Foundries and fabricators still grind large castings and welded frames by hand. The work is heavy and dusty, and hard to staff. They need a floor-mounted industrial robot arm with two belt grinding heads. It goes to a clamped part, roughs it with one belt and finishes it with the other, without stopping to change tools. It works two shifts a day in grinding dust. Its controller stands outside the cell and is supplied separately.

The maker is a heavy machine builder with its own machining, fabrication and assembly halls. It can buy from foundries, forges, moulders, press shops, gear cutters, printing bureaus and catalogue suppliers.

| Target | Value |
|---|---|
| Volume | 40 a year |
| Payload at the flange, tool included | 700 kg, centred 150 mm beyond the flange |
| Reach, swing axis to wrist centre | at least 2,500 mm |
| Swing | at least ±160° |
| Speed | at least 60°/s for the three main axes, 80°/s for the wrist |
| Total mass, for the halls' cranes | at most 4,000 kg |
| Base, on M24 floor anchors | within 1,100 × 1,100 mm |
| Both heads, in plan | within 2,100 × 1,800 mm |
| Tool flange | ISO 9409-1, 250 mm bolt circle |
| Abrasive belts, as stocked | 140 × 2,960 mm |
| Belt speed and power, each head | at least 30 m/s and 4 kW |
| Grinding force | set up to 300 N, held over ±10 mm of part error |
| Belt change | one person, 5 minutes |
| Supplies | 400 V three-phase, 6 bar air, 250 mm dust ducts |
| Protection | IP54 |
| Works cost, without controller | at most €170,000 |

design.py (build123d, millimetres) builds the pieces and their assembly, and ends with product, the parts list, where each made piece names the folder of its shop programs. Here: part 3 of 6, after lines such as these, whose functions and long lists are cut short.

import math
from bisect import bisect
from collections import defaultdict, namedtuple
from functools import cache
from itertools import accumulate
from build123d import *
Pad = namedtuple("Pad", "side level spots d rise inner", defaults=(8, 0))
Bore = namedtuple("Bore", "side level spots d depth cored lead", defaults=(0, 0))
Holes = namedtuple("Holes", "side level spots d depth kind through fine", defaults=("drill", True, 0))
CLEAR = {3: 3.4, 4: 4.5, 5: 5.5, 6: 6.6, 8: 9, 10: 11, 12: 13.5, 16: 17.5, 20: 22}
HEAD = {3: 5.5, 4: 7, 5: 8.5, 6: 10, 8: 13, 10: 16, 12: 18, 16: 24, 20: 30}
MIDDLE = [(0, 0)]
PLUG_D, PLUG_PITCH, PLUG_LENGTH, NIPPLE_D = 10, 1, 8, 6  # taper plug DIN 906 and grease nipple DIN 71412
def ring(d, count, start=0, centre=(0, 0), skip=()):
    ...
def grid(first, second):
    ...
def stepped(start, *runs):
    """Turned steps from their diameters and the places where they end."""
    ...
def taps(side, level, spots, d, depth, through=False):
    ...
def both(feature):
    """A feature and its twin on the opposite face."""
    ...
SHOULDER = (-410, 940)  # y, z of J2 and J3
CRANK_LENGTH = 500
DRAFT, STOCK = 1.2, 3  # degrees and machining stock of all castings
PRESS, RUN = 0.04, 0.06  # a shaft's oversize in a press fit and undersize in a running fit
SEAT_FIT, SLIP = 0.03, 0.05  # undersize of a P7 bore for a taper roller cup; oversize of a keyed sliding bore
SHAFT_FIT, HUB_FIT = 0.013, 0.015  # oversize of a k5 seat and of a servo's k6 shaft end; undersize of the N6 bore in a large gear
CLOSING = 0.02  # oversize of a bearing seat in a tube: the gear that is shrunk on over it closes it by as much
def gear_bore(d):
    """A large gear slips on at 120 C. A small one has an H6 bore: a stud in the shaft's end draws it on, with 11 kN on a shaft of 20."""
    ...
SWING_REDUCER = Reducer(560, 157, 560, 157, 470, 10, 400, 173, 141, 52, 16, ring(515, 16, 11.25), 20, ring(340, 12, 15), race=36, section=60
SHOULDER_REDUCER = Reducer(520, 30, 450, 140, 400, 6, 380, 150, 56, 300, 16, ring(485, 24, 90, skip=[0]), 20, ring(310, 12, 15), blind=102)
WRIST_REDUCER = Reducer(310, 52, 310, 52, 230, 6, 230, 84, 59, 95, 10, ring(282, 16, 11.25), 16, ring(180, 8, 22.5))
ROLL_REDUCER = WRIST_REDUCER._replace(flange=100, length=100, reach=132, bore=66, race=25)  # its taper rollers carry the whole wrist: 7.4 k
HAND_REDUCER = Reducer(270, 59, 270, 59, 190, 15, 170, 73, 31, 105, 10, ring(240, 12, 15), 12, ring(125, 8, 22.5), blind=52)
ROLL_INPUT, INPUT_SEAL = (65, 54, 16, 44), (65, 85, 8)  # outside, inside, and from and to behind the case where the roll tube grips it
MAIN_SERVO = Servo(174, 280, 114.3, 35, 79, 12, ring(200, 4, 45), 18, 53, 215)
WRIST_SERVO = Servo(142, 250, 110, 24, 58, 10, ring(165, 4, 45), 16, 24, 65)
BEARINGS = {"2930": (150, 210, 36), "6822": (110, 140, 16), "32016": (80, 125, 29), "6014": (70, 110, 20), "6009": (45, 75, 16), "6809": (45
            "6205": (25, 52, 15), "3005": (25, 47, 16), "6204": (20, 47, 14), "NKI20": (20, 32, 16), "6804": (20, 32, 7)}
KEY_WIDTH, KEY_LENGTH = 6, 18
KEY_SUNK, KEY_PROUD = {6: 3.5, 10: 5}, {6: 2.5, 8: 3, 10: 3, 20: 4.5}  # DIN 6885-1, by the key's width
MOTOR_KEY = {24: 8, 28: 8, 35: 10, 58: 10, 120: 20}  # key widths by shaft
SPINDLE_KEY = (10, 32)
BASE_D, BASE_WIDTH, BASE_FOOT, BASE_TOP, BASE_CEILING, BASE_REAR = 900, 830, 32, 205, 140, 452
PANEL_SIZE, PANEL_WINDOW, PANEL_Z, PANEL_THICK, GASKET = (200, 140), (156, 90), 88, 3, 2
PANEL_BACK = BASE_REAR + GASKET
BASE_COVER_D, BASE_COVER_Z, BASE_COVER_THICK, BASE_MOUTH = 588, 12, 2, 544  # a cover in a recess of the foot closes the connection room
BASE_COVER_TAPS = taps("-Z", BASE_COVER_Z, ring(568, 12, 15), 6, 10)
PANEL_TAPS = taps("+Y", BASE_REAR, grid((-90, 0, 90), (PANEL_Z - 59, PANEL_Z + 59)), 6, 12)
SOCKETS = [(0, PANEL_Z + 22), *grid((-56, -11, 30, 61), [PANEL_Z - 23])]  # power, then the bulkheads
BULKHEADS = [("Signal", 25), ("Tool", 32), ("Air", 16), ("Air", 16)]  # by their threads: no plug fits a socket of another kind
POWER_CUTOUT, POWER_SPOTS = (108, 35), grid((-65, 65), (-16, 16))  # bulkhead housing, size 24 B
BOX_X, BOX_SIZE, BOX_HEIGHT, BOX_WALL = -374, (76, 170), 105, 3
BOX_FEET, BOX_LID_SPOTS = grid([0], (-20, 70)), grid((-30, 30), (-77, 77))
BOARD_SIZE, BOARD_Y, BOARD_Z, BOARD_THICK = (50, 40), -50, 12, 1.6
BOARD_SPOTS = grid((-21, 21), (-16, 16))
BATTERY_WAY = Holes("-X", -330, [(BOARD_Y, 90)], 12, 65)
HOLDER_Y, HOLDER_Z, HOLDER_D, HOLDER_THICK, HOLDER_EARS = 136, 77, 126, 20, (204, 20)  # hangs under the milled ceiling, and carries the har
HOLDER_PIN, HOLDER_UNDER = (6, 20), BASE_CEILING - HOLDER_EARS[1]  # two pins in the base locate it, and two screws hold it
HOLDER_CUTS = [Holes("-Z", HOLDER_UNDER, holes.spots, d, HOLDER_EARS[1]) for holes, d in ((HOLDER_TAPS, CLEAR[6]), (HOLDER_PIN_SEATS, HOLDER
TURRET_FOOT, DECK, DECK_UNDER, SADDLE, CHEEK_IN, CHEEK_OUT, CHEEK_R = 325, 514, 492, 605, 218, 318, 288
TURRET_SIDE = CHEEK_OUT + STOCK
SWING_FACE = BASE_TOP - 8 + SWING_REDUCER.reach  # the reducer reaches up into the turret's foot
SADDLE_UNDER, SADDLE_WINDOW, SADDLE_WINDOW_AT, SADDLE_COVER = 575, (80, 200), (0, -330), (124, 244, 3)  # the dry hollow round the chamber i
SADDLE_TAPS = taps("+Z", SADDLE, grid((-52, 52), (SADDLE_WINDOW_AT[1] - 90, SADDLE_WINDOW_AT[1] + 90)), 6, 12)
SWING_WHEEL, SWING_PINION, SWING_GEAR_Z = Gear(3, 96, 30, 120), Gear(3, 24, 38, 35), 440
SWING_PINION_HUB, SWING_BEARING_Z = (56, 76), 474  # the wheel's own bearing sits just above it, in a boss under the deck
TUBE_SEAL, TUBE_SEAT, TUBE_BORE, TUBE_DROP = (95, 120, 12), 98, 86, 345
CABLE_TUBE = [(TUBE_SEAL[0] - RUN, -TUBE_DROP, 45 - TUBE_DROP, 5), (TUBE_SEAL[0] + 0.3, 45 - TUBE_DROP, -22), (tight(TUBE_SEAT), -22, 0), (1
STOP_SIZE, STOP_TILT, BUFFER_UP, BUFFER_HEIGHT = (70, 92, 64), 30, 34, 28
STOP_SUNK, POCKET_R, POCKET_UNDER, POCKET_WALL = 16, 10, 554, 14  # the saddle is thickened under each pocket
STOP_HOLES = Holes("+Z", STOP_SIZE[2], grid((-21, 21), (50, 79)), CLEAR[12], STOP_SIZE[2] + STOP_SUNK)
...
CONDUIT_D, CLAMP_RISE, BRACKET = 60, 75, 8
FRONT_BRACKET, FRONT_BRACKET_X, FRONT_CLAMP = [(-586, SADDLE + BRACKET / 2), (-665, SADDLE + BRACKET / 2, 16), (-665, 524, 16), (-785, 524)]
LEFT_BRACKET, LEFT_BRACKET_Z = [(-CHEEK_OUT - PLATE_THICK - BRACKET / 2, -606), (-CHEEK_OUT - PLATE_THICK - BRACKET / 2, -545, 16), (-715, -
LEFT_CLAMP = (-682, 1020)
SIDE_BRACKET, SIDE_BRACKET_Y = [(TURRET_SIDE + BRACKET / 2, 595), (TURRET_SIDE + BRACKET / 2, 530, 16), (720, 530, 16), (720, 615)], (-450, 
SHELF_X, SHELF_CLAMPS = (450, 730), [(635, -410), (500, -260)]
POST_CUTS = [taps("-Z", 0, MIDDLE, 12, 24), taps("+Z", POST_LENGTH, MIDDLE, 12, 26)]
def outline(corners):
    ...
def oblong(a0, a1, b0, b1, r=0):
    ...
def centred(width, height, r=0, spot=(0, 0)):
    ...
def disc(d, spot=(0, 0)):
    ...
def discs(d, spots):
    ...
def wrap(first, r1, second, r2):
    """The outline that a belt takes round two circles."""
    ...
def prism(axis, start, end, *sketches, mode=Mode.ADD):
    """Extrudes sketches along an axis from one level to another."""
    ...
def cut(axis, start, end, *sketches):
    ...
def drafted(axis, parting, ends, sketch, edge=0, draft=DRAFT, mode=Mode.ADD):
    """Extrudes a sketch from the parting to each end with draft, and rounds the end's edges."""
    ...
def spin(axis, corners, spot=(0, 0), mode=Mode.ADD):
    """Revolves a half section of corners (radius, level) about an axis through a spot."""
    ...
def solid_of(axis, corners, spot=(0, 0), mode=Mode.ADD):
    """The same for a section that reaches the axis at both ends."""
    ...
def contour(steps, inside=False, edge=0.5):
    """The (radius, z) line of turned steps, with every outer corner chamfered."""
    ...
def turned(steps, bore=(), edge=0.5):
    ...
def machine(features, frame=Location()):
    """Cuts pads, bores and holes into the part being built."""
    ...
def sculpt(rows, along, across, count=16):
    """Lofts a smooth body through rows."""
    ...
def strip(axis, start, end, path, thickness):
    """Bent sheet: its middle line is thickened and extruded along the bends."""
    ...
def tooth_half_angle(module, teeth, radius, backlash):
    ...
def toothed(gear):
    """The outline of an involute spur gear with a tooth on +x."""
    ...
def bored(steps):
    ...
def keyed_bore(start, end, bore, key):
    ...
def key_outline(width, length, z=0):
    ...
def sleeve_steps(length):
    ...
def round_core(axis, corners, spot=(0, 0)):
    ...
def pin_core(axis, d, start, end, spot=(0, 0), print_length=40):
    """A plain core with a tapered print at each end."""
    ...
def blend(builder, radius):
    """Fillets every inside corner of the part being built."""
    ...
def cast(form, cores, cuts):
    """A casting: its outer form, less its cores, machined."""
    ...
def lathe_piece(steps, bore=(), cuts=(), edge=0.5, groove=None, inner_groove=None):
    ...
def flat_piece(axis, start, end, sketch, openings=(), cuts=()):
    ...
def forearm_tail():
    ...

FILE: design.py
@cache
def forearm_form():
    half = HUB_HALF + STOCK
    with BuildPart() as form:
        sculpt(FOREARM_ROWS, "Y", "Z", 18)
        prism("Y", NOSE - STOCK, NOSE + NOSE_FLANGE, disc(ROLL_REDUCER.d, J4))
        prism("Y", 110, FOREARM_REAR + STOCK, disc(200, J4))
        solid_of("X", [(HUB_R - 3, -half), (HUB_R, 0), (HUB_R - 3, half)])
        add(forearm_tail())
        for f in SIDE_BOSSES:
            add([round_core("X", [(22, f.level / 2), (17, f.level, 2)], spot) for spot in f.spots])
        drafted("X", -110, [JUNCTION_FACE], centred(146, 108, 12, JUNCTION), draft=3)
        prism("Z", 370, FOREARM_CLAMP_Z, disc(56, FOREARM_CLAMP))
    return form.part


@cache
def forearm_cores():
    with BuildPart() as room:
        sculpt(FOREARM_ROOM, "Y", "Z", 14)
        for way in (-1, 1):
            cut("X", way * (WINDOW_HALF + 2), way * 150, disc(180))
        prism("Z", -130, 110, oblong(-WINDOW_HALF, WINDOW_HALF, -150, 60, 55))
        prism("Y", NOSE - 30, NOSE + 60, disc(200, J4))
        prism("Y", 90, FOREARM_REAR + 30, disc(100, J4))
        add(pin_core("X", 108, -HUB_HALF - STOCK, HUB_HALF + STOCK))
    with BuildPart() as fork:
        prism("Z", -130, 110, oblong(-TAIL_IN, TAIL_IN, 134, 680, 25))
        add(pin_core("X", 88, -TAIL_OUT - STOCK, TAIL_OUT + STOCK, (CRANK_LENGTH, 0)))
    return [room.part, fork.part]


def make_forearm():
    return cast(forearm_form(), forearm_cores(), FOREARM_CUTS)


GEAR_CASE_PARTING = GEAR_CASE_FLOOR - 2


@cache
def gear_case_form():
    rim = GEAR_CASE_REAR + STOCK
    with BuildPart() as form:
        drafted("Y", GEAR_CASE_PARTING, [FOREARM_REAR + 3], outline(GEAR_CASE), 8)
        drafted("Y", GEAR_CASE_PARTING, [rim], outline(GEAR_CASE))
        drafted("Y", rim, [GEAR_CASE_FLOOR - 1], Face(outline(GEAR_CASE).outer_wire().offset_2d(-22)), 6, mode=Mode.SUBTRACT)
        solid_of("Y", [(100, FOREARM_REAR - STOCK), (104, FOREARM_REAR + 6), (95, GEAR_CASE_FLOOR + STOCK)], J4)
    return form.part


def gear_case_cores():
    return [pin_core("Y", 100, FOREARM_REAR - STOCK, GEAR_CASE_FLOOR + STOCK, J4, 25)]


def make_gear_case():
    return cast(gear_case_form(), gear_case_cores(), GEAR_CASE_CUTS)


@cache
def wrist_neck_form():
    with BuildPart() as form:
        solid_of("Y", [(70, CROSS_Y - 93, 66), (138, 375, 60), (138, NECK_FACE + 30 + STOCK)])
        solid_of("X", [(113, CHEEK_FACE - STOCK), (113, -85, 40), (80, -20)], (CROSS_Y, 0))
        blend(form, 10)
        drafted("Z", 0, (-109, 109), oblong(CHEEK_FACE - STOCK - 2.5, -103, 169, CROSS_Y, 7), 4)  # ears for the front screws
        for port in NECK_PORTS[:2]:
            solid_of("Z", [(20, 0.6 * port.level), (15, port.level, 3)], port.spots[0])
    return form.part


@cache
def wrist_neck_cores():
    rear, side = NECK_FACE + 30 + STOCK, CHEEK_FACE - STOCK
    with BuildPart() as core:
        spin("Y", [(0, CROSS_Y - 30), (66, CROSS_Y - 30, 30), (66, NECK_FACE + STOCK), (112, NECK_FACE + STOCK), (112, rear), (138, rear), (130, rear + 40), (0, rear + 60)])
        spin("X", [(0, 40), (65, 40, 30), (66, side), (113, side), (105, side - 40), (0, side - 60)], (CROSS_Y, 0))
    return [core.part]


def make_wrist_neck():
    return cast(wrist_neck_form(), wrist_neck_cores(), NECK_CUTS)


def cheek_outline(inset=0):
    return wrap((0, 0), WRIST_REDUCER.d / 2 + 1 - inset, (CROSS_Y, 0), 115 - inset)


@cache
def wrist_cheek_form():
    rim = CHEEK_BACK - STOCK
    with BuildPart() as form:
        drafted("X", CHEEK_FACE + STOCK, [rim], cheek_outline())
        drafted("X", rim, [CHEEK_FLOOR], wrap((0, 0), 78, (CROSS_Y, 0), 78), 3, mode=Mode.SUBTRACT)
    return form.part


def wrist_cheek_cores():
    return [pin_core("X", 70, CHEEK_FLOOR, CHEEK_FACE + STOCK, (y, 0), 25) for y in (0, CROSS_Y)]


def make_wrist_cheek():  # bolted to the neck
    return cast(wrist_cheek_form(), wrist_cheek_cores(), CHEEK_CUTS)


@cache
def wrist_body_form():
    r = BODY_D / 2
    with BuildPart() as form:
        solid_of("Z", [(r, BODY_FRONT - STOCK), (r - 3, 112, 105)])
        cut("X", -150, BODY_RING - STOCK, disc(320))
        solid_of("X", [(155, BODY_RING - STOCK), (155, -52, 10), (112, -20, 20), (100, 10)])
        solid_of("X", [(104, 40), (90, BODY_SIDE + STOCK)])
    return form.part


@cache
def wrist_body_cores():
    left, right, front = BODY_RING - STOCK, BODY_SIDE + STOCK, BODY_FRONT - STOCK
    with BuildPart() as core:
        spin("Z", [(0, 0), (45, 0), (45, -102), (98, -112, 12), (98, -165, 12), (60, -165), (60, front), (BODY_D / 2, front), (127, front - 35), (0, front - 55)])
        cut("X", -110, -72, oblong(-110, 110, -170, -90))  # the wall that closes the grease room toward the J5 reducer
        cut("X", -110, -48, disc(WRIST_REDUCER.carrier_d + 24))
        spin("X", [(0, left - 80), (160, left - 55), (160, left), (112, left), (112, left + 30), (62, left + 30), (62, -5), (78, 5, 8), (78, 85, 8), (62, 100), (62, right), (90, right), (84, right + 35), (0, right + 50)])
    return [core.part]


def make_wrist_body():
    return cast(wrist_body_form(), wrist_body_cores(), BODY_CUTS)


@cache
def drive_frame_form():
    ends = (-FRAME_HALF - STOCK, FRAME_HALF + STOCK)
    with BuildPart() as form:
        drafted("X", 0, ends, outline(CASE))
        drafted("X", 0, ends, Face(outline(CASE).outer_wire().offset_2d(-FRAME_WALL)), draft=-DRAFT, mode=Mode.SUBTRACT)
    return form.part


def make_drive_frame():
    with BuildPart() as frame:
        add(drive_frame_form())
        prism("X", -FRAME_HALF, FRAME_HALF, centred(1200, 1200), mode=Mode.INTERSECT)
        cut("Z", BELT_COVER_TAPS.level, BELT_COVER_TAPS.level + FRAME_WALL + 1, oblong(*BELT_HATCH, POCKET_R))
        machine(FRAME_CUTS)
    return frame.part


# ================================================================ pivots, stops and balancers
def make_elbow_pin():
    return lathe_piece(ELBOW_PIN, cuts=ELBOW_PIN_CUTS, edge=1)


def make_tail_pin():
    return lathe_piece(TAIL_PIN, cuts=TAIL_PIN_CUTS, edge=1)


def make_crank_pin():
    return lathe_piece(CRANK_PIN, cuts=CRANK_PIN_CUTS, edge=1)

def make_pin_cap():
    return lathe_piece(PIN_CAP, cuts=PIN_CAP_CUTS)


def make_trunnion():
    return lathe_piece(TRUNNION, TRUNNION_HOLLOW, TRUNNION_CUTS, 1)


def make_stop_block():
    width, length, height = STOP_SIZE
    slope = math.tan(math.radians(STOP_TILT))
    with BuildPart() as block:
        prism("X", -width / 2, width / 2, outline([(-STOP_SUNK * slope, -STOP_SUNK), (length, -STOP_SUNK), (length, height), (height * slope, height)]))
        machine([STOP_HOLES])
        machine([BUFFER_TAP], STOP_SLOPE)
    return block.part


def make_cable_tube():
    with BuildPart() as tube:
        turned(CABLE_TUBE)
        cut("Z", -TUBE_DROP, CABLE_TUBE[-1][2], disc(TUBE_BORE))
    return tube.part


def make_harness_holder():
    r, ear = HOLDER_D / 2, HOLDER_EARS[0] / 2
    half = [(ear, BASE_CEILING, 2), (ear, HOLDER_UNDER, 2), (r, HOLDER_UNDER, 8), (r, HOLDER_Z - r, r)]
    sketch = outline(half + [(-x, *rest) for x, *rest in half[::-1]])
    return flat_piece("Y", HOLDER_Y - HOLDER_THICK / 2, HOLDER_Y + HOLDER_THICK / 2, sketch, [disc(TUBE_BORE, (0, HOLDER_Z))], HOLDER_CUTS)


def upper_pin_contour():
    """The shank swells to the seat in a long blend, so that no notch lies where the moment is greatest."""
    line = contour(UPPER_PIN, edge=1)
    return [*line[:2], (UPPER_PIN[0][0] / 2, 0), (PIN_SHANK / 2, 10, PIN_BLEND), *line[5:]]


def make_upper_pin():
    with BuildPart() as pin:
        solid_of("Z", upper_pin_contour())
        machine(UPPER_PIN_CUTS)
    return pin.part


def make_lower_pin():
    return lathe_piece(LOWER_PIN, cuts=LOWER_PIN_CUTS, edge=1)


def make_can_tube():
    return flat_piece("Z", 0, CAN_LENGTH, disc(CAN_D), [disc(CAN_BORE)], CAN_CUTS)


def can_lid_contour():
    spigot, r = CAN_LID_STEPS[0], CAN_D / 2
    return [(spigot[0] / 2 - 1, spigot[1]), (spigot[0] / 2, spigot[1] + 1), (spigot[0] / 2, 0), (r, 0), (r, CAN_LID, 14), (r - 20, CAN_LID)]


def make_can_lid():
    with BuildPart() as lid:
        solid_of("Z", can_lid_contour())
    return lid.part


def eye_outline():
    return outline([(EYE_REACH, -EYE_R, 4), (EYE_REACH, EYE_R, 4), (-EYE_R, EYE_R, EYE_R - 1), (-EYE_R, -EYE_R, EYE_R - 1)])


def make_can_eye():
    return flat_piece("Z", -EYE_WIDTH / 2, EYE_WIDTH / 2, eye_outline(), cuts=EYE_CUTS)


def make_rod_end():
    return flat_piece("Z", -EYE_WIDTH / 2, EYE_WIDTH / 2, eye_outline(), cuts=ROD_END_CUTS)


def make_can_rib():
    """A foot that keeps a loose can from rolling."""
    return flat_piece("Z", 0, CAN_RIB_THICK, oblong(100, CAN_D / 2 + 12, -36, 36, 5), [disc(CAN_D)])


def make_can_cover():
    return lathe_piece(COVER_STEPS, COVER_BORE, COVER_CUTS)


def make_pull_plate():
    return lathe_piece(PULL_PLATE, PULL_PLATE_BORE, groove=GUIDE_GROOVE)


def make_pull_rod():
    return flat_piece("Z", 0, PULL_ROD_LENGTH, disc(PULL_ROD_D), cuts=PULL_ROD_CUTS)


def make_pivot_bush():
    return lathe_piece(PIVOT_BUSH, PIVOT_BUSH_BORE, [BUSH_WAY], groove=BUSH_GROOVES[0], inner_groove=BUSH_GROOVES[1])


def make_guide_bush():
    return lathe_piece(GUIDE_BUSH, GUIDE_BUSH_BORE)


def make_wiper_cap():
    return lathe_piece(WIPER_CAP, WIPER_CAP_BORE, WIPER_CAP_CUTS)


def coil_spring(coil):
    return flat_piece("Z", 0, SPRING_FITTED - 2 * coil.step, disc(coil.outer), [disc(coil.outer - 2 * coil.wire)])


def make_outer_spring():
    return coil_spring(COILS["Outer spring"])


def make_middle_spring():
    return coil_spring(COILS["Middle spring"])


def make_inner_spring():
    return coil_spring(COILS["Inner spring"])


# ================================================================ gears, shafts and wrist fittings
def puller_taps(gear):
    return taps("+Z", gear.width, PULLER_SPOTS, 8, gear.width, True)


def spur_gear(gear, key=KEY_WIDTH, hub=None, pulled=False):
    with BuildPart() as wheel:
        prism("Z", 0, gear.width, toothed(gear))
        if hub:
            prism("Z", gear.width, hub[1], disc(hub[0]))
        if key:
            keyed_bore(0, hub[1] if hub else gear.width, gear_bore(gear.bore), key)
        else:
            bored(IDLER_GEAR_BORE)
        if pulled:
            machine([puller_taps(gear)])
    return wheel.part


def make_swing_wheel():
    return spur_gear(SWING_WHEEL, MOTOR_KEY[SWING_WHEEL.bore])


def make_swing_pinion():
    return spur_gear(SWING_PINION, MOTOR_KEY[SWING_PINION.bore], SWING_PINION_HUB)


def make_roll_wheel():
    return spur_gear(ROLL_WHEEL, pulled=True)


def make_bend_wheel():
    return spur_gear(BEND_WHEEL, pulled=True)


def make_wrist_pinion():
    return spur_gear(WRIST_PINION, MOTOR_KEY[WRIST_PINION.bore], PINION_HUB)


def make_tube_gear():
    return spur_gear(TUBE_GEAR, pulled=True)


def make_shaft_gear():
    return spur_gear(SHAFT_GEAR, hub=SHAFT_GEAR_HUB, pulled=True)


def make_idler_gear():
    return spur_gear(IDLER_GEAR, None)


def make_input_gear():
    return spur_gear(INPUT_GEAR, MOTOR_KEY[INPUT_GEAR.bore], pulled=True)


def radius_at(steps, z):
    return next(round(d) / 2 for d, start, end in steps if start <= z <= end)


def keyways(steps, keys, width, length):
    for z in keys:
        r = radius_at(steps, z)
        cut("X", r - KEY_SUNK[width], r + 1, key_outline(width, length, z))


def end_taps(steps):
    return [taps(side, level, MIDDLE, *END_SCREW) for side, level in (("-Z", steps[0][1]), ("+Z", steps[-1][2]))]


def keyed_shaft(shaft):
    with BuildPart() as piece:
        turned(shaft.steps, shaft.bore)
        keyways(shaft.steps, shaft.keys, KEY_WIDTH, KEY_LENGTH)
        if shaft.slot:
            (d, start, _), (width, length) = shaft.steps[0], shaft.slot
            cut("X", d / 4, d, key_outline(width, 2 * length + width, start))
        if shaft.groove:
            cut("Z", *shaft.groove[1:], disc(shaft.groove[0]))
        if not shaft.bore:
            machine(end_taps(shaft.steps))
    return piece.part


def make_roll_tube():
    return keyed_shaft(ROLL_TUBE)


def make_mitre_tube():
    return keyed_shaft(MITRE_TUBE)


def make_bend_tube():
    return keyed_shaft(BEND_TUBE)


def make_hand_shaft():
    return keyed_shaft(HAND_SHAFT)


def make_shaft_muff():
    with BuildPart() as muff:
        turned([SHAFT_MUFF])
        keyed_bore(*SHAFT_MUFF[1:], gear_bore(MITRE_SMALL[5]), KEY_WIDTH)
    return muff.part


def make_cross_tube():
    return keyed_shaft(CROSS_TUBE)


def make_cross_shaft():
    return keyed_shaft(CROSS_SHAFT)


def make_body_shaft():
    return keyed_shaft(BODY_SHAFT)


def make_short_sleeve():
    return lathe_piece(*sleeve_steps(SLEEVE_SHORT))


def make_long_sleeve():
    return lathe_piece(*sleeve_steps(SLEEVE_LONG))


def make_thrust_sleeve():
    """Carries the thrust of the last mitre gear to the bearing in the cover."""
    return flat_piece("Z", 0, THRUST_SLEEVE[2], disc(THRUST_SLEEVE[0]), [disc(THRUST_SLEEVE[1])])


def spacer_steps(inside, outside, length):
    return [(outside, 0, length)], [(inside, 0, length)]


def make_short_spacer():
    return lathe_piece(*spacer_steps(*SPACERS["Short spacer"]), edge=0.2)


def make_long_spacer():
    return lathe_piece(*spacer_steps(*SPACERS["Long spacer"]), edge=0.2)


def make_roll_spacer():
    return lathe_piece(*spacer_steps(*SPACERS["Roll spacer"]), edge=0.2)


def make_idler_spacer():
    return lathe_piece(*spacer_steps(*SPACERS["Idler spacer"]), edge=0.2)


def keyed_spacer(shaft, outside, length):
    with BuildPart() as spacer:
        turned([(outside, 0, length)])
        keyed_bore(0, length, shaft + SLIP, MOTOR_KEY[shaft])
    return spacer.part


def make_pinion_spacer():
    return keyed_spacer(*KEYED_SPACERS["Pinion spacer"])


def make_pulley_spacer():
    return keyed_spacer(*KEYED_SPACERS["Pulley spacer"])


def make_inner_spacer():
    return make_ring(*INNER_SPACER)


def make_outer_spacer():
    return make_ring(*OUTER_SPACER)


def make_input_cartridge():
    return lathe_piece(CARTRIDGE, CARTRIDGE_BORE, CARTRIDGE_CUTS)


def make_idler_pin():
    return lathe_piece(IDLER_PIN)


def make_motor_plate():
    return flat_piece("Y", GEAR_CASE_REAR, MOTOR_FACE, outline(GEAR_CASE), cuts=MOTOR_PLATE_CUTS)


def spacer_outline():
    return centred(WRIST_SERVO.square, WRIST_SERVO.square, 12)


SPACER_PILOT = (WRIST_SERVO.pilot - RUN, 4)


def make_motor_spacer():
    with BuildPart() as spacer:
        prism("Z", 0, SPACER_LENGTH, spacer_outline())
        prism("Z", -SPACER_PILOT[1], 0, disc(SPACER_PILOT[0]))
        cut("Z", -SPACER_PILOT[1], 0, disc(SPACER_CUTS[1].d))
        machine(SPACER_CUTS)
    return spacer.part


def make_cheek_cover():
    return flat_piece("X", CHEEK_BACK - CHEEK_COVER, CHEEK_BACK, cheek_outline(3), cuts=CHEEK_COVER_CUTS)


def make_body_cover():
    return lathe_piece(BODY_COVER, cuts=BODY_COVER_CUTS, edge=1)


def make_tool_flange():
    return lathe_piece(FLANGE, FLANGE_BORE, FLANGE_CUTS, 1)


# ================================================================ tool
def make_adapter():
    return flat_piece("Z", -ADAPTER_THICK, 0, outline(ADAPTER), cuts=ADAPTER_CUTS)


def make_clamp_plate():
    return flat_piece("Z", -ADAPTER_THICK - CLAMP_PLATE_THICK, -ADAPTER_THICK, oblong(*CLAMP_PLATE, 12), cuts=CLAMP_PLATE_CUTS)


def make_inner_plate():
    slot = lambda d, y, z: wrap((y - MOTOR_SHIFT, z), d / 2, (y + MOTOR_SHIFT, z), d / 2)
    openings = [slot(130.5, *MOTOR_AT), *(slot(CLEAR[10], *spot) for spot in about(MOTOR_AT, GRINDER_SPOTS))]
    return flat_piece("X", -SIDE_PLATE / 2, SIDE_PLATE / 2, outline(CASE), openings, INNER_PLATE_CUTS)


def make_outer_plate():
    return flat_piece("X", -SIDE_PLATE / 2, SIDE_PLATE / 2, outline(OUTER_PLATE), discs(KEY_HOLE, about(MOTOR_AT, KEY_SPOTS)), OUTER_PLATE_CUTS)


def make_nose_plate():
    width, height, thick = NOSE_PLATE
    marks = discs(6, about((0, NOSE_PLATE_Z), grid((-41, 41), (-41, 41))))
    return flat_piece("Y", NOSE_TAPS.level - thick, NOSE_TAPS.level, centred(width, height, 4, (0, NOSE_PLATE_Z)), discs(CLEAR[6], NOSE_TAPS.spots) + marks)


def make_spark_shield():
    shield = outline(about((0, HATCH_Y), [(-44, -40), (-22, -44), (0, -18), (22, -44), (44, -40), (44, 48), (16, 48), (0, 70), (-16, 48), (-44, 48)]))
    return flat_piece("Z", HATCH_TAPS.level - SHEET, HATCH_TAPS.level, shield.fillet_2d(3, shield.vertices()), discs(CLEAR[6], HATCH_TAPS.spots))


def make_belt_cover():
    return flat_piece("Z", BELT_COVER_TAPS.level - SHEET, BELT_COVER_TAPS.level, oblong(*BELT_COVER, 4), discs(CLEAR[4], BELT_COVER_TAPS.spots))


def make_spindle():
    with BuildPart() as spindle:
        turned(SPINDLE)
        keyways(SPINDLE, SPINDLE_KEYS, *SPINDLE_KEY)
        machine(SPINDLE_CUTS)
    return spindle.part


def make_spindle_cap():
    return lathe_piece(SPINDLE_CAP, cuts=SPINDLE_CAP_CUTS, edge=1)


def make_wheel_hub():
    return lathe_piece(WHEEL_HUB, WHEEL_HUB_BORE, [WHEEL_WINDOWS])


def make_wheel_sleeve():
    with BuildPart() as sleeve:
        turned(WHEEL_SLEEVE)
        keyed_bore(*WHEEL_SLEEVE_BORE[0][1:], WHEEL_SLEEVE_BORE[0][0], SPINDLE_KEY[0])
    return sleeve.part


def make_tyre():
    """Serrated rubber rim of the contact wheel, vulcanised onto the primed hub."""
    with BuildPart() as tyre:
        prism("Z", -BELT_WIDTH / 2, BELT_WIDTH / 2, disc(WHEEL_D))
        cut("Z", -BELT_WIDTH / 2, BELT_WIDTH / 2, disc(WHEEL_HUB_D), *discs(12, ring(WHEEL_D, 36, 5)))
    return tyre.part


def make_idler():
    with BuildPart() as idler:
        spin("Z", IDLER_CROWN + contour(IDLER_BORE, True)[::-1])
    return idler.part


def make_idler_axle():
    return lathe_piece(IDLER_AXLE, cuts=IDLER_AXLE_CUTS)


def make_yoke():
    half, height = TENSIONER_SECTION[0] / 2, TENSIONER_SECTION[1]
    plan = outline([(-half, YOKE_Y[0]), (half, YOKE_Y[0]), (half, YOKE_TIP), (-half, YOKE_HEEL)])
    return flat_piece("Z", IDLER_AT[1] - height / 2, IDLER_AT[1] + height / 2, plan, cuts=YOKE_CUTS)


def make_guard_side():
    slot = wrap((IDLER_AT[0] - TENSION_STROKE, IDLER_AT[1]), 24, (IDLER_AT[0] + TAKE_UP, IDLER_AT[1]), 24)
    holes = discs(CLEAR[8], CASE_SPOTS) + discs(CLEAR[10], TENSIONER_SPOTS) + discs(KEY_HOLE, about(MOTOR_AT, KEY_SPOTS))
    return flat_piece("X", -SHEET / 2, SHEET / 2, outline(GUARD_SIDE), [disc(176, WHEEL_AT), slot, *holes])


def make_guard_door():
    return flat_piece("X", -SHEET / 2, SHEET / 2, outline(GUARD_DOOR), discs(CLEAR[8], [*DOOR_SPOTS, KNOB_SPOT]))


def make_guard_band():
    with BuildPart() as band:
        strip("X", -GUARD_WIDTH / 2, GUARD_WIDTH / 2, BAND, SHEET)
        cut("Y", GUARD_REAR - 5, GUARD_REAR + 5, disc(SPOUT_D - 20, (0, SPOUT_Z)))
    return band.part


def make_right_hood():
    half, mouth = GUARD_WIDTH / 2, Vector(0, *HOOD[-1])
    short = Vector(0, *HOOD_SHORT) - mouth
    with BuildPart() as hood:
        strip("X", -half, half, HOOD, SHEET)
        lip = Plane(mouth, x_dir=(1, 0, 0), z_dir=Vector(1, 0, 0).cross(Vector(0, *HOOD[-2][:2]) - mouth))
        extrude(lip.location * outline([(-half, 0), (half, short.length), (half + 5, -5), (-half - 5, -5)]), 5, both=True, mode=Mode.SUBTRACT)
        cut("Z", GUARD_UNDER - 1, GUARD_UNDER + 5, *discs(CLEAR[6], about((CASE_MID - GUARD_MID, STAY_Y), grid(BAR_SCREWS, (-22, 22)))))
    return hood.part


def make_left_hood():
    return mirror(make_right_hood(), Plane.YZ)


def make_hood_tab():
    return flat_piece("Z", 0, HOOD_TAB[2], centred(*HOOD_TAB[:2], 3))


def make_spout():
    return flat_piece("Z", 0, SPOUT_LENGTH, disc(SPOUT_D), [disc(SPOUT_D - 2 * SPOUT_WALL)])


def make_door_post():
    return flat_piece("Z", 0, GUARD_WIDTH, disc(DOOR_POST_D), cuts=DOOR_POST_CUTS)


def make_guard_stay():
    right = [(19, GUARD_UNDER, 2), (19, STAY_TOP - 25, 4), (43, STAY_TOP - 25, 3), (43, STAY_TOP, 3)]
    tee = outline(right + [(-x, z, r) for x, z, r in right[::-1]])
    return flat_piece("Y", STAY_Y - STAY_THICK / 2, STAY_Y + STAY_THICK / 2, tee, cuts=STAY_CUTS)


BAR_CUTS = [Holes("+Z", 0, grid(BAR_SCREWS, (-22, 22)), CLEAR[6], BAR_THICK), Holes("+Z", 0, grid((-9, 9), [0]), CLEAR[8], BAR_THICK)]


def make_guard_bar():
    bar = outline([(-20, -32, 5), (312, -32, 20), (362, 0, 6), (312, 32, 20), (-20, 32, 5)])
    slots = [wrap((a, 0), 11, (b, 0), 11) for a, b in ((50, 120), (172, 243), (282, 305))]
    return flat_piece("Z", -BAR_THICK, 0, bar, slots, BAR_CUTS)


# ================================================================ brackets and electrics
def make_front_bracket():
    with BuildPart() as bracket:
        strip("X", *FRONT_BRACKET_X, FRONT_BRACKET, BRACKET)
        cut("Z", 500, 620, *discs(CLEAR[8], FRONT_TAPS.spots), disc(CLEAR[12], FRONT_CLAMP))
    return bracket.part

LEFT_BRACKET_SPOTS = [(SHOULDER[0] + a, SHOULDER[1] + b) for a, b in PLATE_TAPS.spots if a < 0]


def make_left_bracket():
    with BuildPart() as bracket:
        strip("Z", *LEFT_BRACKET_Z, LEFT_BRACKET, BRACKET)
        cut("X", -360, -340, *discs(CLEAR[8], LEFT_BRACKET_SPOTS))
        cut("Y", -560, -530, disc(CLEAR[12], LEFT_CLAMP))
    return bracket.part


def make_side_bracket():
    with BuildPart() as bracket:
        strip("Y", *SIDE_BRACKET_Y, SIDE_BRACKET, BRACKET)
        cut("X", TURRET_SIDE - 1, TURRET_SIDE + 10, *discs(CLEAR[10], SIDE_TAPS.spots))
        cut("Z", 520, 540, oblong(370, 675, SIDE_BRACKET_Y[0] + 30, SIDE_BRACKET_Y[1] - 30, 12))
    return bracket.part


def make_clamp_shelf():
    top = SIDE_BRACKET[-1][1]
    return flat_piece("Z", top, top + BRACKET, oblong(*SHELF_X, *SIDE_BRACKET_Y, 6), discs(CLEAR[12], SHELF_CLAMPS))


RISER_HOLES = Holes("-X", -TURRET_SIDE - RISER_STAND - RISER_SQUARE, RISER_TAPS.spots, CLEAR[10], RISER_SQUARE)
RISER_CUTS = [RISER_HOLES, RISER_HOLES._replace(d=18, depth=5)]  # the screw heads pass through the outer wall
RISER_BLOCK_HOLES = Holes("-X", -TURRET_SIDE - RISER_STAND, RISER_TAPS.spots, CLEAR[10], RISER_STAND)
RISER_AT, RISER_BLOCK_AT = (RISER_HOLES.level + RISER_SQUARE / 2, RISER_Y), (-TURRET_SIDE - RISER_STAND / 2, RISER_Y)
RISER_BLOCK_SPAN, RISER_WALL, RISER_CORNER = (RISER_ZS[0] - 20, RISER_ZS[1] + 20), 3, 6


def make_riser():
    inside = RISER_SQUARE - 2 * RISER_WALL
    return flat_piece("Z", *RISER_SPAN, centred(RISER_SQUARE, RISER_SQUARE, RISER_CORNER, RISER_AT), [centred(inside, inside, RISER_CORNER - RISER_WALL, RISER_AT)], RISER_CUTS)


def make_riser_block():
    return flat_piece("Z", *RISER_BLOCK_SPAN, centred(RISER_STAND, RISER_SQUARE, 0, RISER_BLOCK_AT), cuts=[RISER_BLOCK_HOLES])


def post_contour():
    return [(31, 0), (32, 1), (32, 25), (13, 110), (13, POST_LENGTH - 1), (12, POST_LENGTH)]


def make_conduit_post():
    with BuildPart() as post:
        solid_of("Z", post_contour())
        machine(POST_CUTS)
    return post.part


def make_post_block():
    return flat_piece("Z", 0, POST_BLOCK[2], centred(*POST_BLOCK[:2], 0, POST_BLOCK_AT), cuts=POST_BLOCK_CUTS)


def make_socket_panel():
    openings = [centred(*POWER_CUTOUT, 2, SOCKETS[0]), *discs(CLEAR[4], about(SOCKETS[0], POWER_SPOTS)), *discs(CLEAR[6], PANEL_TAPS.spots)]
    openings += [disc(d + 0.5, spot) for (_, d), spot in zip(BULKHEADS, SOCKETS[1:])]
    return flat_piece("Y", PANEL_BACK, PANEL_BACK + PANEL_THICK, centred(*PANEL_SIZE, 8, (0, PANEL_Z)), openings)


def make_panel_gasket():
    return flat_piece("Y", BASE_REAR, PANEL_BACK, centred(*PANEL_SIZE, 8, (0, PANEL_Z)), [centred(*PANEL_WINDOW, 15, (0, PANEL_Z)), *discs(CLEAR[6], PANEL_TAPS.spots)])


def make_base_gasket():
    return flat_piece("Z", 0, GASKET, disc(BASE_COVER_D), [disc(BASE_MOUTH), *discs(CLEAR[6], BASE_COVER_TAPS.spots)])


def make_base_cover():
    return flat_piece("Z", 0, BASE_COVER_THICK, disc(BASE_COVER_D), discs(CLEAR[6], BASE_COVER_TAPS.spots))


def make_saddle_cover():
    return flat_piece("Z", SADDLE, SADDLE + SADDLE_COVER[2], centred(*SADDLE_COVER[:2], 12, SADDLE_WINDOW_AT), discs(CLEAR[6], SADDLE_TAPS.spots))


def make_battery_box():
    width, length = BOX_SIZE
    posts = about((0, BOARD_Y), BOARD_SPOTS)
    with BuildPart() as box:
        prism("Z", 0, BOX_HEIGHT, centred(width, length, 8))
        cut("Z", 4, BOX_HEIGHT, centred(width - 2 * BOX_WALL, length - 2 * BOX_WALL, 5))
        prism("Z", 4, BOX_HEIGHT, *discs(13, BOX_LID_SPOTS))
        cut("Z", BOX_HEIGHT - 14, BOX_HEIGHT, *discs(2.3, BOX_LID_SPOTS))
        prism("Z", 4, BOARD_Z, *discs(7, posts))
        cut("Z", 3, BOARD_Z, *discs(2.3, posts))
        prism("Z", 4, 40, *(centred(width - 2, 2, 0, (0, y)) for y in (-10.6, 60.6)))  # ribs that hold the cells
        cut("Z", 0, 4, *discs(CLEAR[6], BOX_FEET))
        cut("X", 30, 40, disc(BATTERY_WAY.d, (BOARD_Y, BATTERY_WAY.spots[0][1] - BASE_FOOT)))
    return box.part


def make_battery_lid():
    with BuildPart() as lid:
        prism("Z", 0, 3, centred(*BOX_SIZE, 8))
        prism("Z", 70 - BOX_HEIGHT, 0, centred(50, 3, 0, (0, 25)), centred(3, 50, 0, (0, 25)))  # holds the cells down
        cut("Z", 0, 3, *discs(3.3, BOX_LID_SPOTS))
    return lid.part


def make_backup_board():
    return flat_piece("Z", 0, BOARD_THICK, centred(*BOARD_SIZE), discs(3.2, BOARD_SPOTS))


# ================================================================ bought parts
def hexagon(across):
    return outline(ring(across / math.cos(math.radians(30)), 6))


def make_cap_screw(d, length):
    with BuildPart() as screw:
        solid_of("Z", [(d / 2 - 0.6, -length), (d / 2, 0.6 - length), (d / 2, 0), (HEAD[d] / 2, 0), (HEAD[d] / 2, 0.9 * d), (HEAD[d] / 2 - 0.1 * d, d)])
        cut("Z", 0.45 * d, d, hexagon({4: 3, 6: 5, 8: 6, 10: 8, 12: 10, 16: 14, 20: 17}[d]))
    return screw.part


def make_sunk_screw(d, length):
    with BuildPart() as screw:
        solid_of("Z", [(d / 2 - 0.6, -length), (d / 2, 0.6 - length), (d / 2, (d - SUNK_HEAD) / 2), (SUNK_HEAD / 2, 0)])
        cut("Z", -2.5, 0, hexagon(4))
    return screw.part


def make_gear_washer():
    bore, outside, thick = GEAR_WASHER
    with BuildPart() as washer:
        spin("Z", [(bore / 2, 0), (outside / 2, 0), (outside / 2, thick), (SUNK_HEAD / 2, thick), (bore / 2, thick - (SUNK_HEAD - bore) / 2)])
    return washer.part


def make_tapping_screw():
    return round_core("Z", [(1.45, -9.5), (1.45, 0), (2.8, 0), (2.8, 2.2, 1)])


def make_ring(bore, outside, width):
    return flat_piece("Z", 0, width, disc(outside), [disc(bore)])


def make_pin_shim():
    with BuildPart() as half:
        prism("Z", 0, SHIM, disc(PIN_FLANGE - 2))
        cut("Z", 0, SHIM, disc(PIN_BARREL + 1), *discs(CLEAR[12], PIN_SPOTS))
        cut("Z", 0, SHIM, oblong(-PIN_FLANGE, SHIM_GAP / 2, -PIN_FLANGE, PIN_FLANGE))
    return half.part


def make_cap_shim():
    return flat_piece("Z", 0, SHIM, disc(PIVOT_D - 2), discs(CLEAR[8], CAP_SPOTS))


def make_snap_ring():
    inside, outside, thick = SNAP_RING
    return flat_piece("Z", 0, thick, disc(outside), [disc(inside), oblong(0, outside, -3, 3)])


def make_nut(d, across, height):
    return flat_piece("Z", 0, height, hexagon(across), [disc(d)])


def make_stud(d, length):
    return lathe_piece([(d, -length, 0)])


def make_dowel(d, length):
    return lathe_piece([(d, 0, length)], edge=1)


def make_grease_plug():
    """Its thread tapers 1 in 16, and it comes tight while its top still stands proud."""
    top, tip = 1.5, 1.5 - PLUG_LENGTH
    with BuildPart() as plug:
        solid_of("Z", [((PLUG_D + z / 16) / 2, z) for z in (tip, top)])
        cut("Z", top - 4, top, hexagon(5))
    return plug.part


def make_grease_nipple():
    with BuildPart() as nipple:
        solid_of("Z", [(3, -5.5), (3, 3), (2.2, 4), (2.2, 6), (3.25, 7.5), (2, 10)])
        prism("Z", 0, 3, hexagon(7))
    return nipple.part


def make_key(width, length):
    return flat_piece("X", -KEY_SUNK[width], KEY_PROUD[width], key_outline(width, length))


def make_bearing_ring(size, outer):
    bore, outside, width = BEARINGS[size]
    rim, wall = (outside if outer else bore) / 2, (outside - bore) / 2
    land, track, side = bore / 2 + 0.35 * wall + 0.02 * outer, bore / 2 + 0.7 * wall + 0.02 * outer, width / 4 - 0.02 * outer
    with BuildPart() as race:  # the inner ring carries the rolling elements
        spin("Z", [(rim, 0), (land, 0), (land, side), (track, side), (track, width - side), (land, width - side), (land, width), (rim, width)])
    return race.part


def make_eyebolt():
    with BuildPart() as bolt:
        turned([(20, -30, 0), (40, 0, 14)])
        spin("Y", [(20, -8, 7.5), (36, -8, 7.5), (36, 8, 7.5), (20, 8, 7.5)], (0, 42))
    return bolt.part


def make_buffer():
    return round_core("Z", [(5, -18), (5, 0), (27, 0), (25, BUFFER_HEIGHT, 8)])


def main_races(reducer):
    """Where the two main bearings of a reducer begin."""
    return 5, reducer.length - 8 - reducer.race


def make_reducer_case(reducer, seat=None, nose=None, cuts=()):
    """Pin ring. Its mounting face is z = 0 and the output looks to +z; without a seat for screw heads it is tapped."""
    r = reducer
    barrel = [(r.barrel - RUN, r.length - nose[1]), (nose[0], r.length)] if nose else [(r.barrel - RUN, r.length)] * (r.length > r.flange)
    with BuildPart() as case:
        turned(stepped(-r.spigot, (r.spigot_d - RUN, 0), (r.d, r.flange), *barrel), [(r.spigot_d - 22, -r.spigot, 4), (r.carrier_d + r.section, 4, r.length)], 1)
        machine(cuts)
        if seat is None:
            machine([taps("-Z", 0, r.case_spots, r.case_screw, 24)])
        else:
            machine([Holes("+Z", seat, r.case_spots, CLEAR[r.case_screw], seat)] + [Bore("+Z", r.flange, r.case_spots, HEAD[r.case_screw] + 2, r.flange - seat)] * (seat < r.flange))
    return case.part


SUN = (20, 40)  # where the input pinion meets the gears of the eccentric shafts


def make_reducer_carrier(reducer, seat=None):
    """Output carrier, which holds the eccentric shafts and the two lobed discs."""
    r = reducer
    first, second = main_races(r)
    with BuildPart() as carrier:
        turned(stepped(first, (r.carrier_d - RUN, first + r.race), (r.carrier_d + r.section - 2, second), (r.carrier_d - RUN, r.reach)))
        bored(stepped(first, (r.bore, SUN[0] - 0.03), (r.bore + 12, SUN[1] + 0.03), (r.bore, r.blind or r.reach)))
        if seat is None:
            machine([taps("+Z", r.reach, r.carrier_spots, r.carrier_screw, 2 * r.carrier_screw)])
        else:
            machine([Bore("-Z", first, r.carrier_spots, HEAD[r.carrier_screw] + 2, seat - first), Holes("-Z", seat, r.carrier_spots, CLEAR[r.carrier_screw], r.reach - seat)])
    return carrier.part


def make_reducer_bearing(reducer):
    return make_ring(reducer.carrier_d, reducer.carrier_d + reducer.section, reducer.race)


def make_lip_seal(bore, outside, width):
    wall = min(4, (outside - bore) / 7)
    with BuildPart() as seal:
        lip, rim = bore / 2 - 0.3 * wall, outside / 2 + 0.1 * wall  # both are drawn into what they press on
        spin("Z", [(lip, 0), (lip + 1.25 * wall, 0), (lip + 1.5 * wall, width - wall), (rim - wall, width - wall), (rim - wall, 0), (rim, 0), (rim, width), (lip + wall / 2, width)])
    return seal.part


def make_reducer_seal(reducer):
    return make_lip_seal(reducer.carrier_d, reducer.carrier_d + reducer.section, 8)


def make_hub_cap():
    d, width = HUB_CAP
    return lathe_piece([(d + 0.8, 0, width)], cuts=[Bore("-Z", 0, MIDDLE, d - 7, width - 3)])


def keyed_stub(d, start, end, width):
    prism("Z", start, end, oblong(d / 2 - 2, d / 2 + KEY_PROUD[width], -width / 2, width / 2))


def centre_thread(shaft, end):
    return taps("+Z", end, MIDDLE, END_THREAD[shaft], 2 * END_THREAD[shaft] + 3)


def sun(reducer, bore=0):
    turned([(reducer.bore + 11.9, *SUN)], [(bore, *SUN)] if bore else ())


def make_swing_input():
    journal, _, width = BEARINGS["6822"]
    top, shoulder = SWING_FACE - SWING_BEARING_Z - width, SWING_FACE - SWING_GEAR_Z
    with BuildPart() as sleeve:
        turned(stepped(top, (journal + SHAFT_FIT, top + width), (118, shoulder - SWING_WHEEL.width), (SWING_WHEEL.bore + PRESS, shoulder), (140, 100)), [(100, top, 100)])
        sun(SWING_REDUCER, 110)
        keyed_stub(SWING_WHEEL.bore, shoulder - SWING_WHEEL.width + 2, shoulder, MOTOR_KEY[SWING_WHEEL.bore])
    return sleeve.part


def make_shoulder_input():
    with BuildPart() as gear:
        turned([(55, -58, 100)])
        sun(SHOULDER_REDUCER)
        keyed_bore(-58, MAIN_SERVO.shaft_length - PLATE_BOSS + 1, MAIN_SERVO.shaft + SLIP, MOTOR_KEY[MAIN_SERVO.shaft])
    return gear.part


def make_wrist_input():
    with BuildPart() as sleeve:
        turned(stepped(-36, (INPUT_GEAR.bore + SHAFT_FIT, -16), (66, -8), (INPUT_GEAR.bore, 70)), [(47 + CLOSING, -36, 70)])
        sun(WRIST_REDUCER, 50)
        keyed_stub(INPUT_GEAR.bore, -33, -17, MOTOR_KEY[INPUT_GEAR.bore])
    return sleeve.part


def make_roll_input():
    outside, inside, near, far = ROLL_INPUT
    with BuildPart() as sleeve:
        turned([(outside + PRESS, -far, 70)], [(inside, -far, 70)])
        sun(ROLL_REDUCER, 58)
        keyed_stub(outside, -near - ROLL_TUBE.slot[1], -near, ROLL_TUBE.slot[0])
    return sleeve.part


def make_roll_cover():
    """Keeps the wrist's grease out of the forearm."""
    return make_ring(INPUT_SEAL[1], ROLL_REDUCER.spigot_d - 22 + PRESS, INPUT_SEAL[2])


def make_hand_input():
    (_, _, first), _, (_, second, collar) = CARTRIDGE_BORE
    runs = [(SMALL_SEAT, first), (28, second), (BEARINGS["6006"][0] + SHAFT_FIT, collar), (36, collar + 6)]
    steps = stepped(BODY_FRONT + CROSS_SHAFT.steps[0][1], *((d, BODY_FRONT + end) for d, end in runs), (30, 50))
    with BuildPart() as shaft:
        turned(steps)
        sun(HAND_REDUCER)
        keyways(steps, [BODY_FRONT + CROSS_SHAFT.keys[0]], KEY_WIDTH, KEY_LENGTH)
        machine(end_taps(steps)[:1])
    return shaft.part


def make_hand_carrier():
    """It is open toward the input pinion, which comes loose with it and is fitted first."""
    with BuildPart() as carrier:
        add(make_reducer_carrier(HAND_REDUCER))
        cut("Z", 0, SUN[0], disc(HAND_REDUCER.bore + 12))
    return carrier.part


def make_mitre_gear(module, teeth, face, front, back, bore, cuts=()):
    """Its cone's apex is the origin. The teeth stand a quarter pitch off the keyway, so that two such gears mesh."""
    r, s = module * teeth / 2, math.sqrt(0.5)
    shrink = 1 - face * s / r
    root = (r - 1.3 * module * s, r + 1.3 * module * s)
    flank = [(h * module, (r / s + h * module) * tooth_half_angle(module, teeth / s, r / s + h * module, 0.08 * module)) for h in (-1.5, -0.6, 0, 0.5, 0.95)]
    heel = [Vector(r + h * s, way * w, r - h * s) for way in (1, -1) for h, w in flank[::way]]
    tooth = Solid.make_loft([Wire.make_polygon([p * k for p in heel]) for k in (0.995, shrink + 0.005)], True)
    with BuildPart() as gear:
        toe, hub = (root[0] * shrink, root[1] * shrink), bore / 2 + max(0.11 * bore, 3.7)
        solid_of("Z", [(toe[0] - 3, front), (toe[0] - 2, toe[1] + 2), toe, root, (root[0] - 5, root[1] + 5), (hub + 8, root[1] + 5), (hub + 8, back - 2), (hub, back - 2), (hub, back)])
        add([Rot(0, 0, (k + 0.25) * 360 / teeth) * tooth for k in range(teeth)])
        keyed_bore(front, back, gear_bore(bore), KEY_WIDTH)
        machine(cuts)
    return gear.part


def make_small_mitre():
    return make_mitre_gear(*MITRE_SMALL, [taps("-Z", MITRE_SMALL[3], ring(31, 2, 90), 5, 10)])


def servo_plugs(servo):
    """Mouths of the power and the encoder socket."""
    return [Vector(0, -servo.square / 2 - 45, z) for z in (-50, 25 - servo.length)]


def make_servo_stator(servo):
    side, rear = servo.square, -servo.length
    half, nick = side / 2, side * 0.26
    with BuildPart() as stator:
        prism("Z", -servo.flange, 0, centred(side, side, 18))
        prism("Z", 0, 3, disc(servo.pilot))
        prism("Z", rear, -servo.flange, outline([(u * a, v * b, 5) for u, v in ((1, 1), (-1, 1), (-1, -1), (1, -1)) for a, b in ((half, half - nick), (half - nick, half))[::u * v]]))
        for plug in servo_plugs(servo):
            solid_of("Y", [(20, 2 - half), (20, -half - 8), (15, -half - 8), (15, plug.Y + 22), (18, plug.Y + 22), (18, plug.Y, 2)], (0, plug.Z))
        solid_of("Z", [(10.03, rear), (10.03, rear + 12), (side * 0.36, rear + 12), (side * 0.36, rear + 55), (side * 0.26 + 0.5, rear + 55), (side * 0.26 + 0.5, -30), (servo.shaft / 2 + 5.03, -30), (servo.shaft / 2 + 5.03, 3)], mode=Mode.SUBTRACT)
        cut("Z", -servo.flange, 0, *discs(CLEAR[servo.screw], servo.spots))
    return stator.part


def make_servo_rotor(servo):
    with BuildPart() as rotor:
        turned([(20, -servo.length - 20, 55.5 - servo.length), (servo.square * 0.52, 55.5 - servo.length, -30.1), (servo.shaft + 10, -30.1, SHAFT_COLLAR),
                (servo.shaft + SHAFT_FIT, SHAFT_COLLAR, servo.shaft_length)])
        keyed_stub(servo.shaft, 12, servo.shaft_length - 2, MOTOR_KEY[servo.shaft])
        machine([centre_thread(servo.shaft, servo.shaft_length)])
    return rotor.part


def make_servo_brake(servo):
    return make_ring(20.5, servo.square * 0.72, 43)


def make_servo_encoder():
    with BuildPart() as cap:
        spin("Z", [(0, 25), (11, 25), (11, 0), (62, 0), (57, 42, 16), (0, 42)])
    return cap.part


def make_coupling():
    d, length, hub = COUPLING
    folds = [(d - 3 - 9 * (k % 2 == 0), hub + 4 * (k + 1)) for k in range(5)]
    with BuildPart() as bellows:
        turned(stepped(0, (d, hub), *folds, (d, length)))
        cut("Z", hub, length - hub, disc(d - 18))
        keyed_bore(0, hub, round(SMALL_SEAT), KEY_WIDTH)
        keyed_bore(length - hub, length, WRIST_SERVO.shaft, MOTOR_KEY[WRIST_SERVO.shaft])
        for start in (0, length - hub):
            cut("Z", start, start + hub, oblong(-d, 0, -1, 1))
        machine([Pad("+Y", COUPLING_SEAT, COUPLING_TAPS.spots, HEAD[6] + 1, d / 2), Holes("+Y", COUPLING_SEAT, COUPLING_TAPS.spots, CLEAR[6], COUPLING_SEAT), COUPLING_TAPS])
    return bellows.part


def make_grinder_motor():
    """IEC 112 frame with face flange FT165."""
    with BuildPart() as motor:
        solid_of("Z", [(111, -436, 40), (111, -316), (97, -316), (97, -96), (104, -96), (104, -74, 8), (80, -30), (80, -14), (99, -14), (99, 0), (65 - RUN / 2, 0), (65 - RUN / 2, 3.5)])
        prism("Z", -316, -96, *(Rot(0, 0, 12 * k) * outline([(95, -3), (113, -1.5), (113, 1.5), (95, 3)]) for k in range(30)))
        prism("X", 90, 150, centred(110, 125, 12, (0, -195)))  # terminal box
        prism("X", 150, 158, centred(116, 131, 14, (0, -195)))
        prism("Y", -66, 66, disc(34, (122, -206)))  # plugs of the spare cable entries
        prism("Y", -115, 115, disc(22, (0, -195)), oblong(-14, 14, -312, -215, 6))  # pads for feet and lifting eye
        gland("-Z", -257.5, (132, 0), 12, 2)
        cut("Z", -436, -432, *(centred(9, 9, 0, spot) for spot in grid(range(-45, 46, 15), range(-45, 46, 15))))  # fan grille
        solid_of("Z", [(55.5, -300), (55.5, -90), (17.53, -90), (17.53, 3.5)], mode=Mode.SUBTRACT)
        machine([taps("+Z", 0, ring(165, 4, 45), 10, 14, True)])
    return motor.part


def make_grinder_rotor():
    shaft, end = GRINDER_SHAFT
    with BuildPart() as rotor:
        turned([(110, -299.9, -90.1), (35, -90.1, SHAFT_COLLAR), (shaft, SHAFT_COLLAR, end)])
        keyed_stub(shaft, 10, end - 2, MOTOR_KEY[shaft])
        machine([centre_thread(shaft, end)])
    return rotor.part


def pulley_d(teeth):
    return round(teeth * BELT_PITCH / math.pi - 1.4, 1)


def make_pulley(teeth, bore, flange=0):
    d = pulley_d(teeth)
    with BuildPart() as pulley:
        prism("Z", flange, PULLEY_WIDTH - flange, disc(d))
        cut("Z", flange, PULLEY_WIDTH - flange, *discs(5, ring(d - 1.5, teeth, 180 / teeth)))
        if flange:
            for z in (0, PULLEY_WIDTH - flange):
                prism("Z", z, z + flange, disc(d + 7))
        keyed_bore(0, PULLEY_WIDTH, bore, MOTOR_KEY[bore])
    return pulley.part


def endless_belt(first, d1, second, d2, thick, width):
    return flat_piece("X", -width / 2, width / 2, wrap(first, d1 / 2 + thick, second, d2 / 2 + thick), [wrap(first, d1 / 2, second, d2 / 2)])


def make_drive_belt():
    return endless_belt(WHEEL_AT, pulley_d(SPINDLE_TEETH), MOTOR_AT, pulley_d(MOTOR_TEETH), 2.5, 30)


def make_abrasive_belt():
    return endless_belt(WHEEL_AT, WHEEL_D, IDLER_AT, IDLER_D, BELT_THICK, BELT_WIDTH)


def make_flange_housing():
    r, depth = (UNIT_SPIGOT[0] - RUN / 2) / 2, UNIT_SPIGOT[1]
    with BuildPart() as housing:
        spin("Z", [(36.03, -depth), (r - 1, -depth), (r, 1 - depth), (r, 0), (72.5, 0), (72.5, 14, 3), (50, 14), (48, 34, 6), (36.03, 34)])
        cut("Z", 0, 14, *discs(CLEAR[12], UNIT_SPOTS))
    return housing.part


def make_flange_insert():
    return lathe_piece([(72, 2, 34.1), (86, 34.1, 58)], [(40, 2, 58)])


SLIDE_TAPS, SLIDE_CAP_TAPS = taps("+Z", 0, SLIDE_SPOTS, 12, 23), taps("-Z", -185, grid((-38, -5, 28), (-44, 44)), 6, 14)


def make_slide_body():
    """Air cylinder with a guide rail on its outer side; z = 0 is the adapter's underside."""
    with BuildPart() as slide:
        prism("Z", -20, 0, centred(186, 270, 14))
        prism("Y", -88, 88, outline([(-88, -20), (88, -20), (88, -45), (50, -75), (-50, -75), (-88, -45)]))
        prism("X", -50, 50, outline([(-115, -20), (115, -20), (55, -138), (-55, -138)]))
        prism("Z", -185, -20, centred(100, 110, 8))
        prism("Z", -180, -138, oblong(-76, 50, -60, 60, 6))
        prism("X", -100, -70, *discs(22, grid((-35, 35), [-160])))  # air ports
        prism("Z", -240, -80, outline([(48, -25), (75, -25), (75, -38), (95, -38), (95, 38), (75, 38), (75, 25), (48, 25)]))
        for z in (-240, -90):  # stroke stops
            prism("Z", z, z + 10, oblong(48, 108, -45, 45))
        cut("X", -38, 38, outline([(-115, -34), (-104, -34), (-77, -87), (-115, -87)]))  # sunk panel
        cut("Y", -80, -58, *discs(5, grid((-12, 12), [-112])))
        machine([SLIDE_TAPS, SLIDE_CAP_TAPS])
    return slide.part


def make_slide_cap():
    return flat_piece("Z", -199, -185, oblong(-58, 47, -60, 60, 5), discs(CLEAR[6], SLIDE_CAP_TAPS.spots), [Bore("-Z", -199, SLIDE_CAP_TAPS.spots, 11, 7)])


TABLE_REACH = CASE_IN - SLIDE_AT[0]
TABLE_TAPS = taps("+X", TABLE_REACH, [(y - SLIDE_AT[1], z + ADAPTER_THICK) for y, z in TABLE_SPOTS], 12, 26)


def make_slide_table():
    with BuildPart() as table:
        prism("Z", -215, -105, oblong(60, TABLE_REACH, -62, 62, 6))
        cut("Z", -215, -105, outline([(48, -25.05), (74.95, -25.05), (74.95, -38.05), (95.05, -38.05), (95.05, 38.05), (74.95, 38.05), (74.95, 25.05), (48, 25.05)]))
        machine([TABLE_TAPS])
    return table.part


TENSIONER_TAPS = [*both(taps("+X", TENSIONER_SECTION[0] / 2, TENSIONER_SPOTS, 10, 22)), taps("-Z", STAY_TOP, STAY_SPOTS, 8, 18)]
RAM_TAPS = taps("+Y", YOKE_Y[0], YOKE_SPOTS, 10, 22, True)


def make_tensioner_body():
    with BuildPart() as cylinder:
        prism("Y", *TENSIONER_Y, centred(*TENSIONER_SECTION, 3, (0, IDLER_AT[1])))
        cut("Y", 375, TENSIONER_Y[1], centred(30.1, 36.1, 4, (0, IDLER_AT[1])))
        cut("Y", 355 - TENSION_STROKE, 375 + TAKE_UP, disc(50.1, (0, IDLER_AT[1])))
        machine(TENSIONER_TAPS)
    return cylinder.part
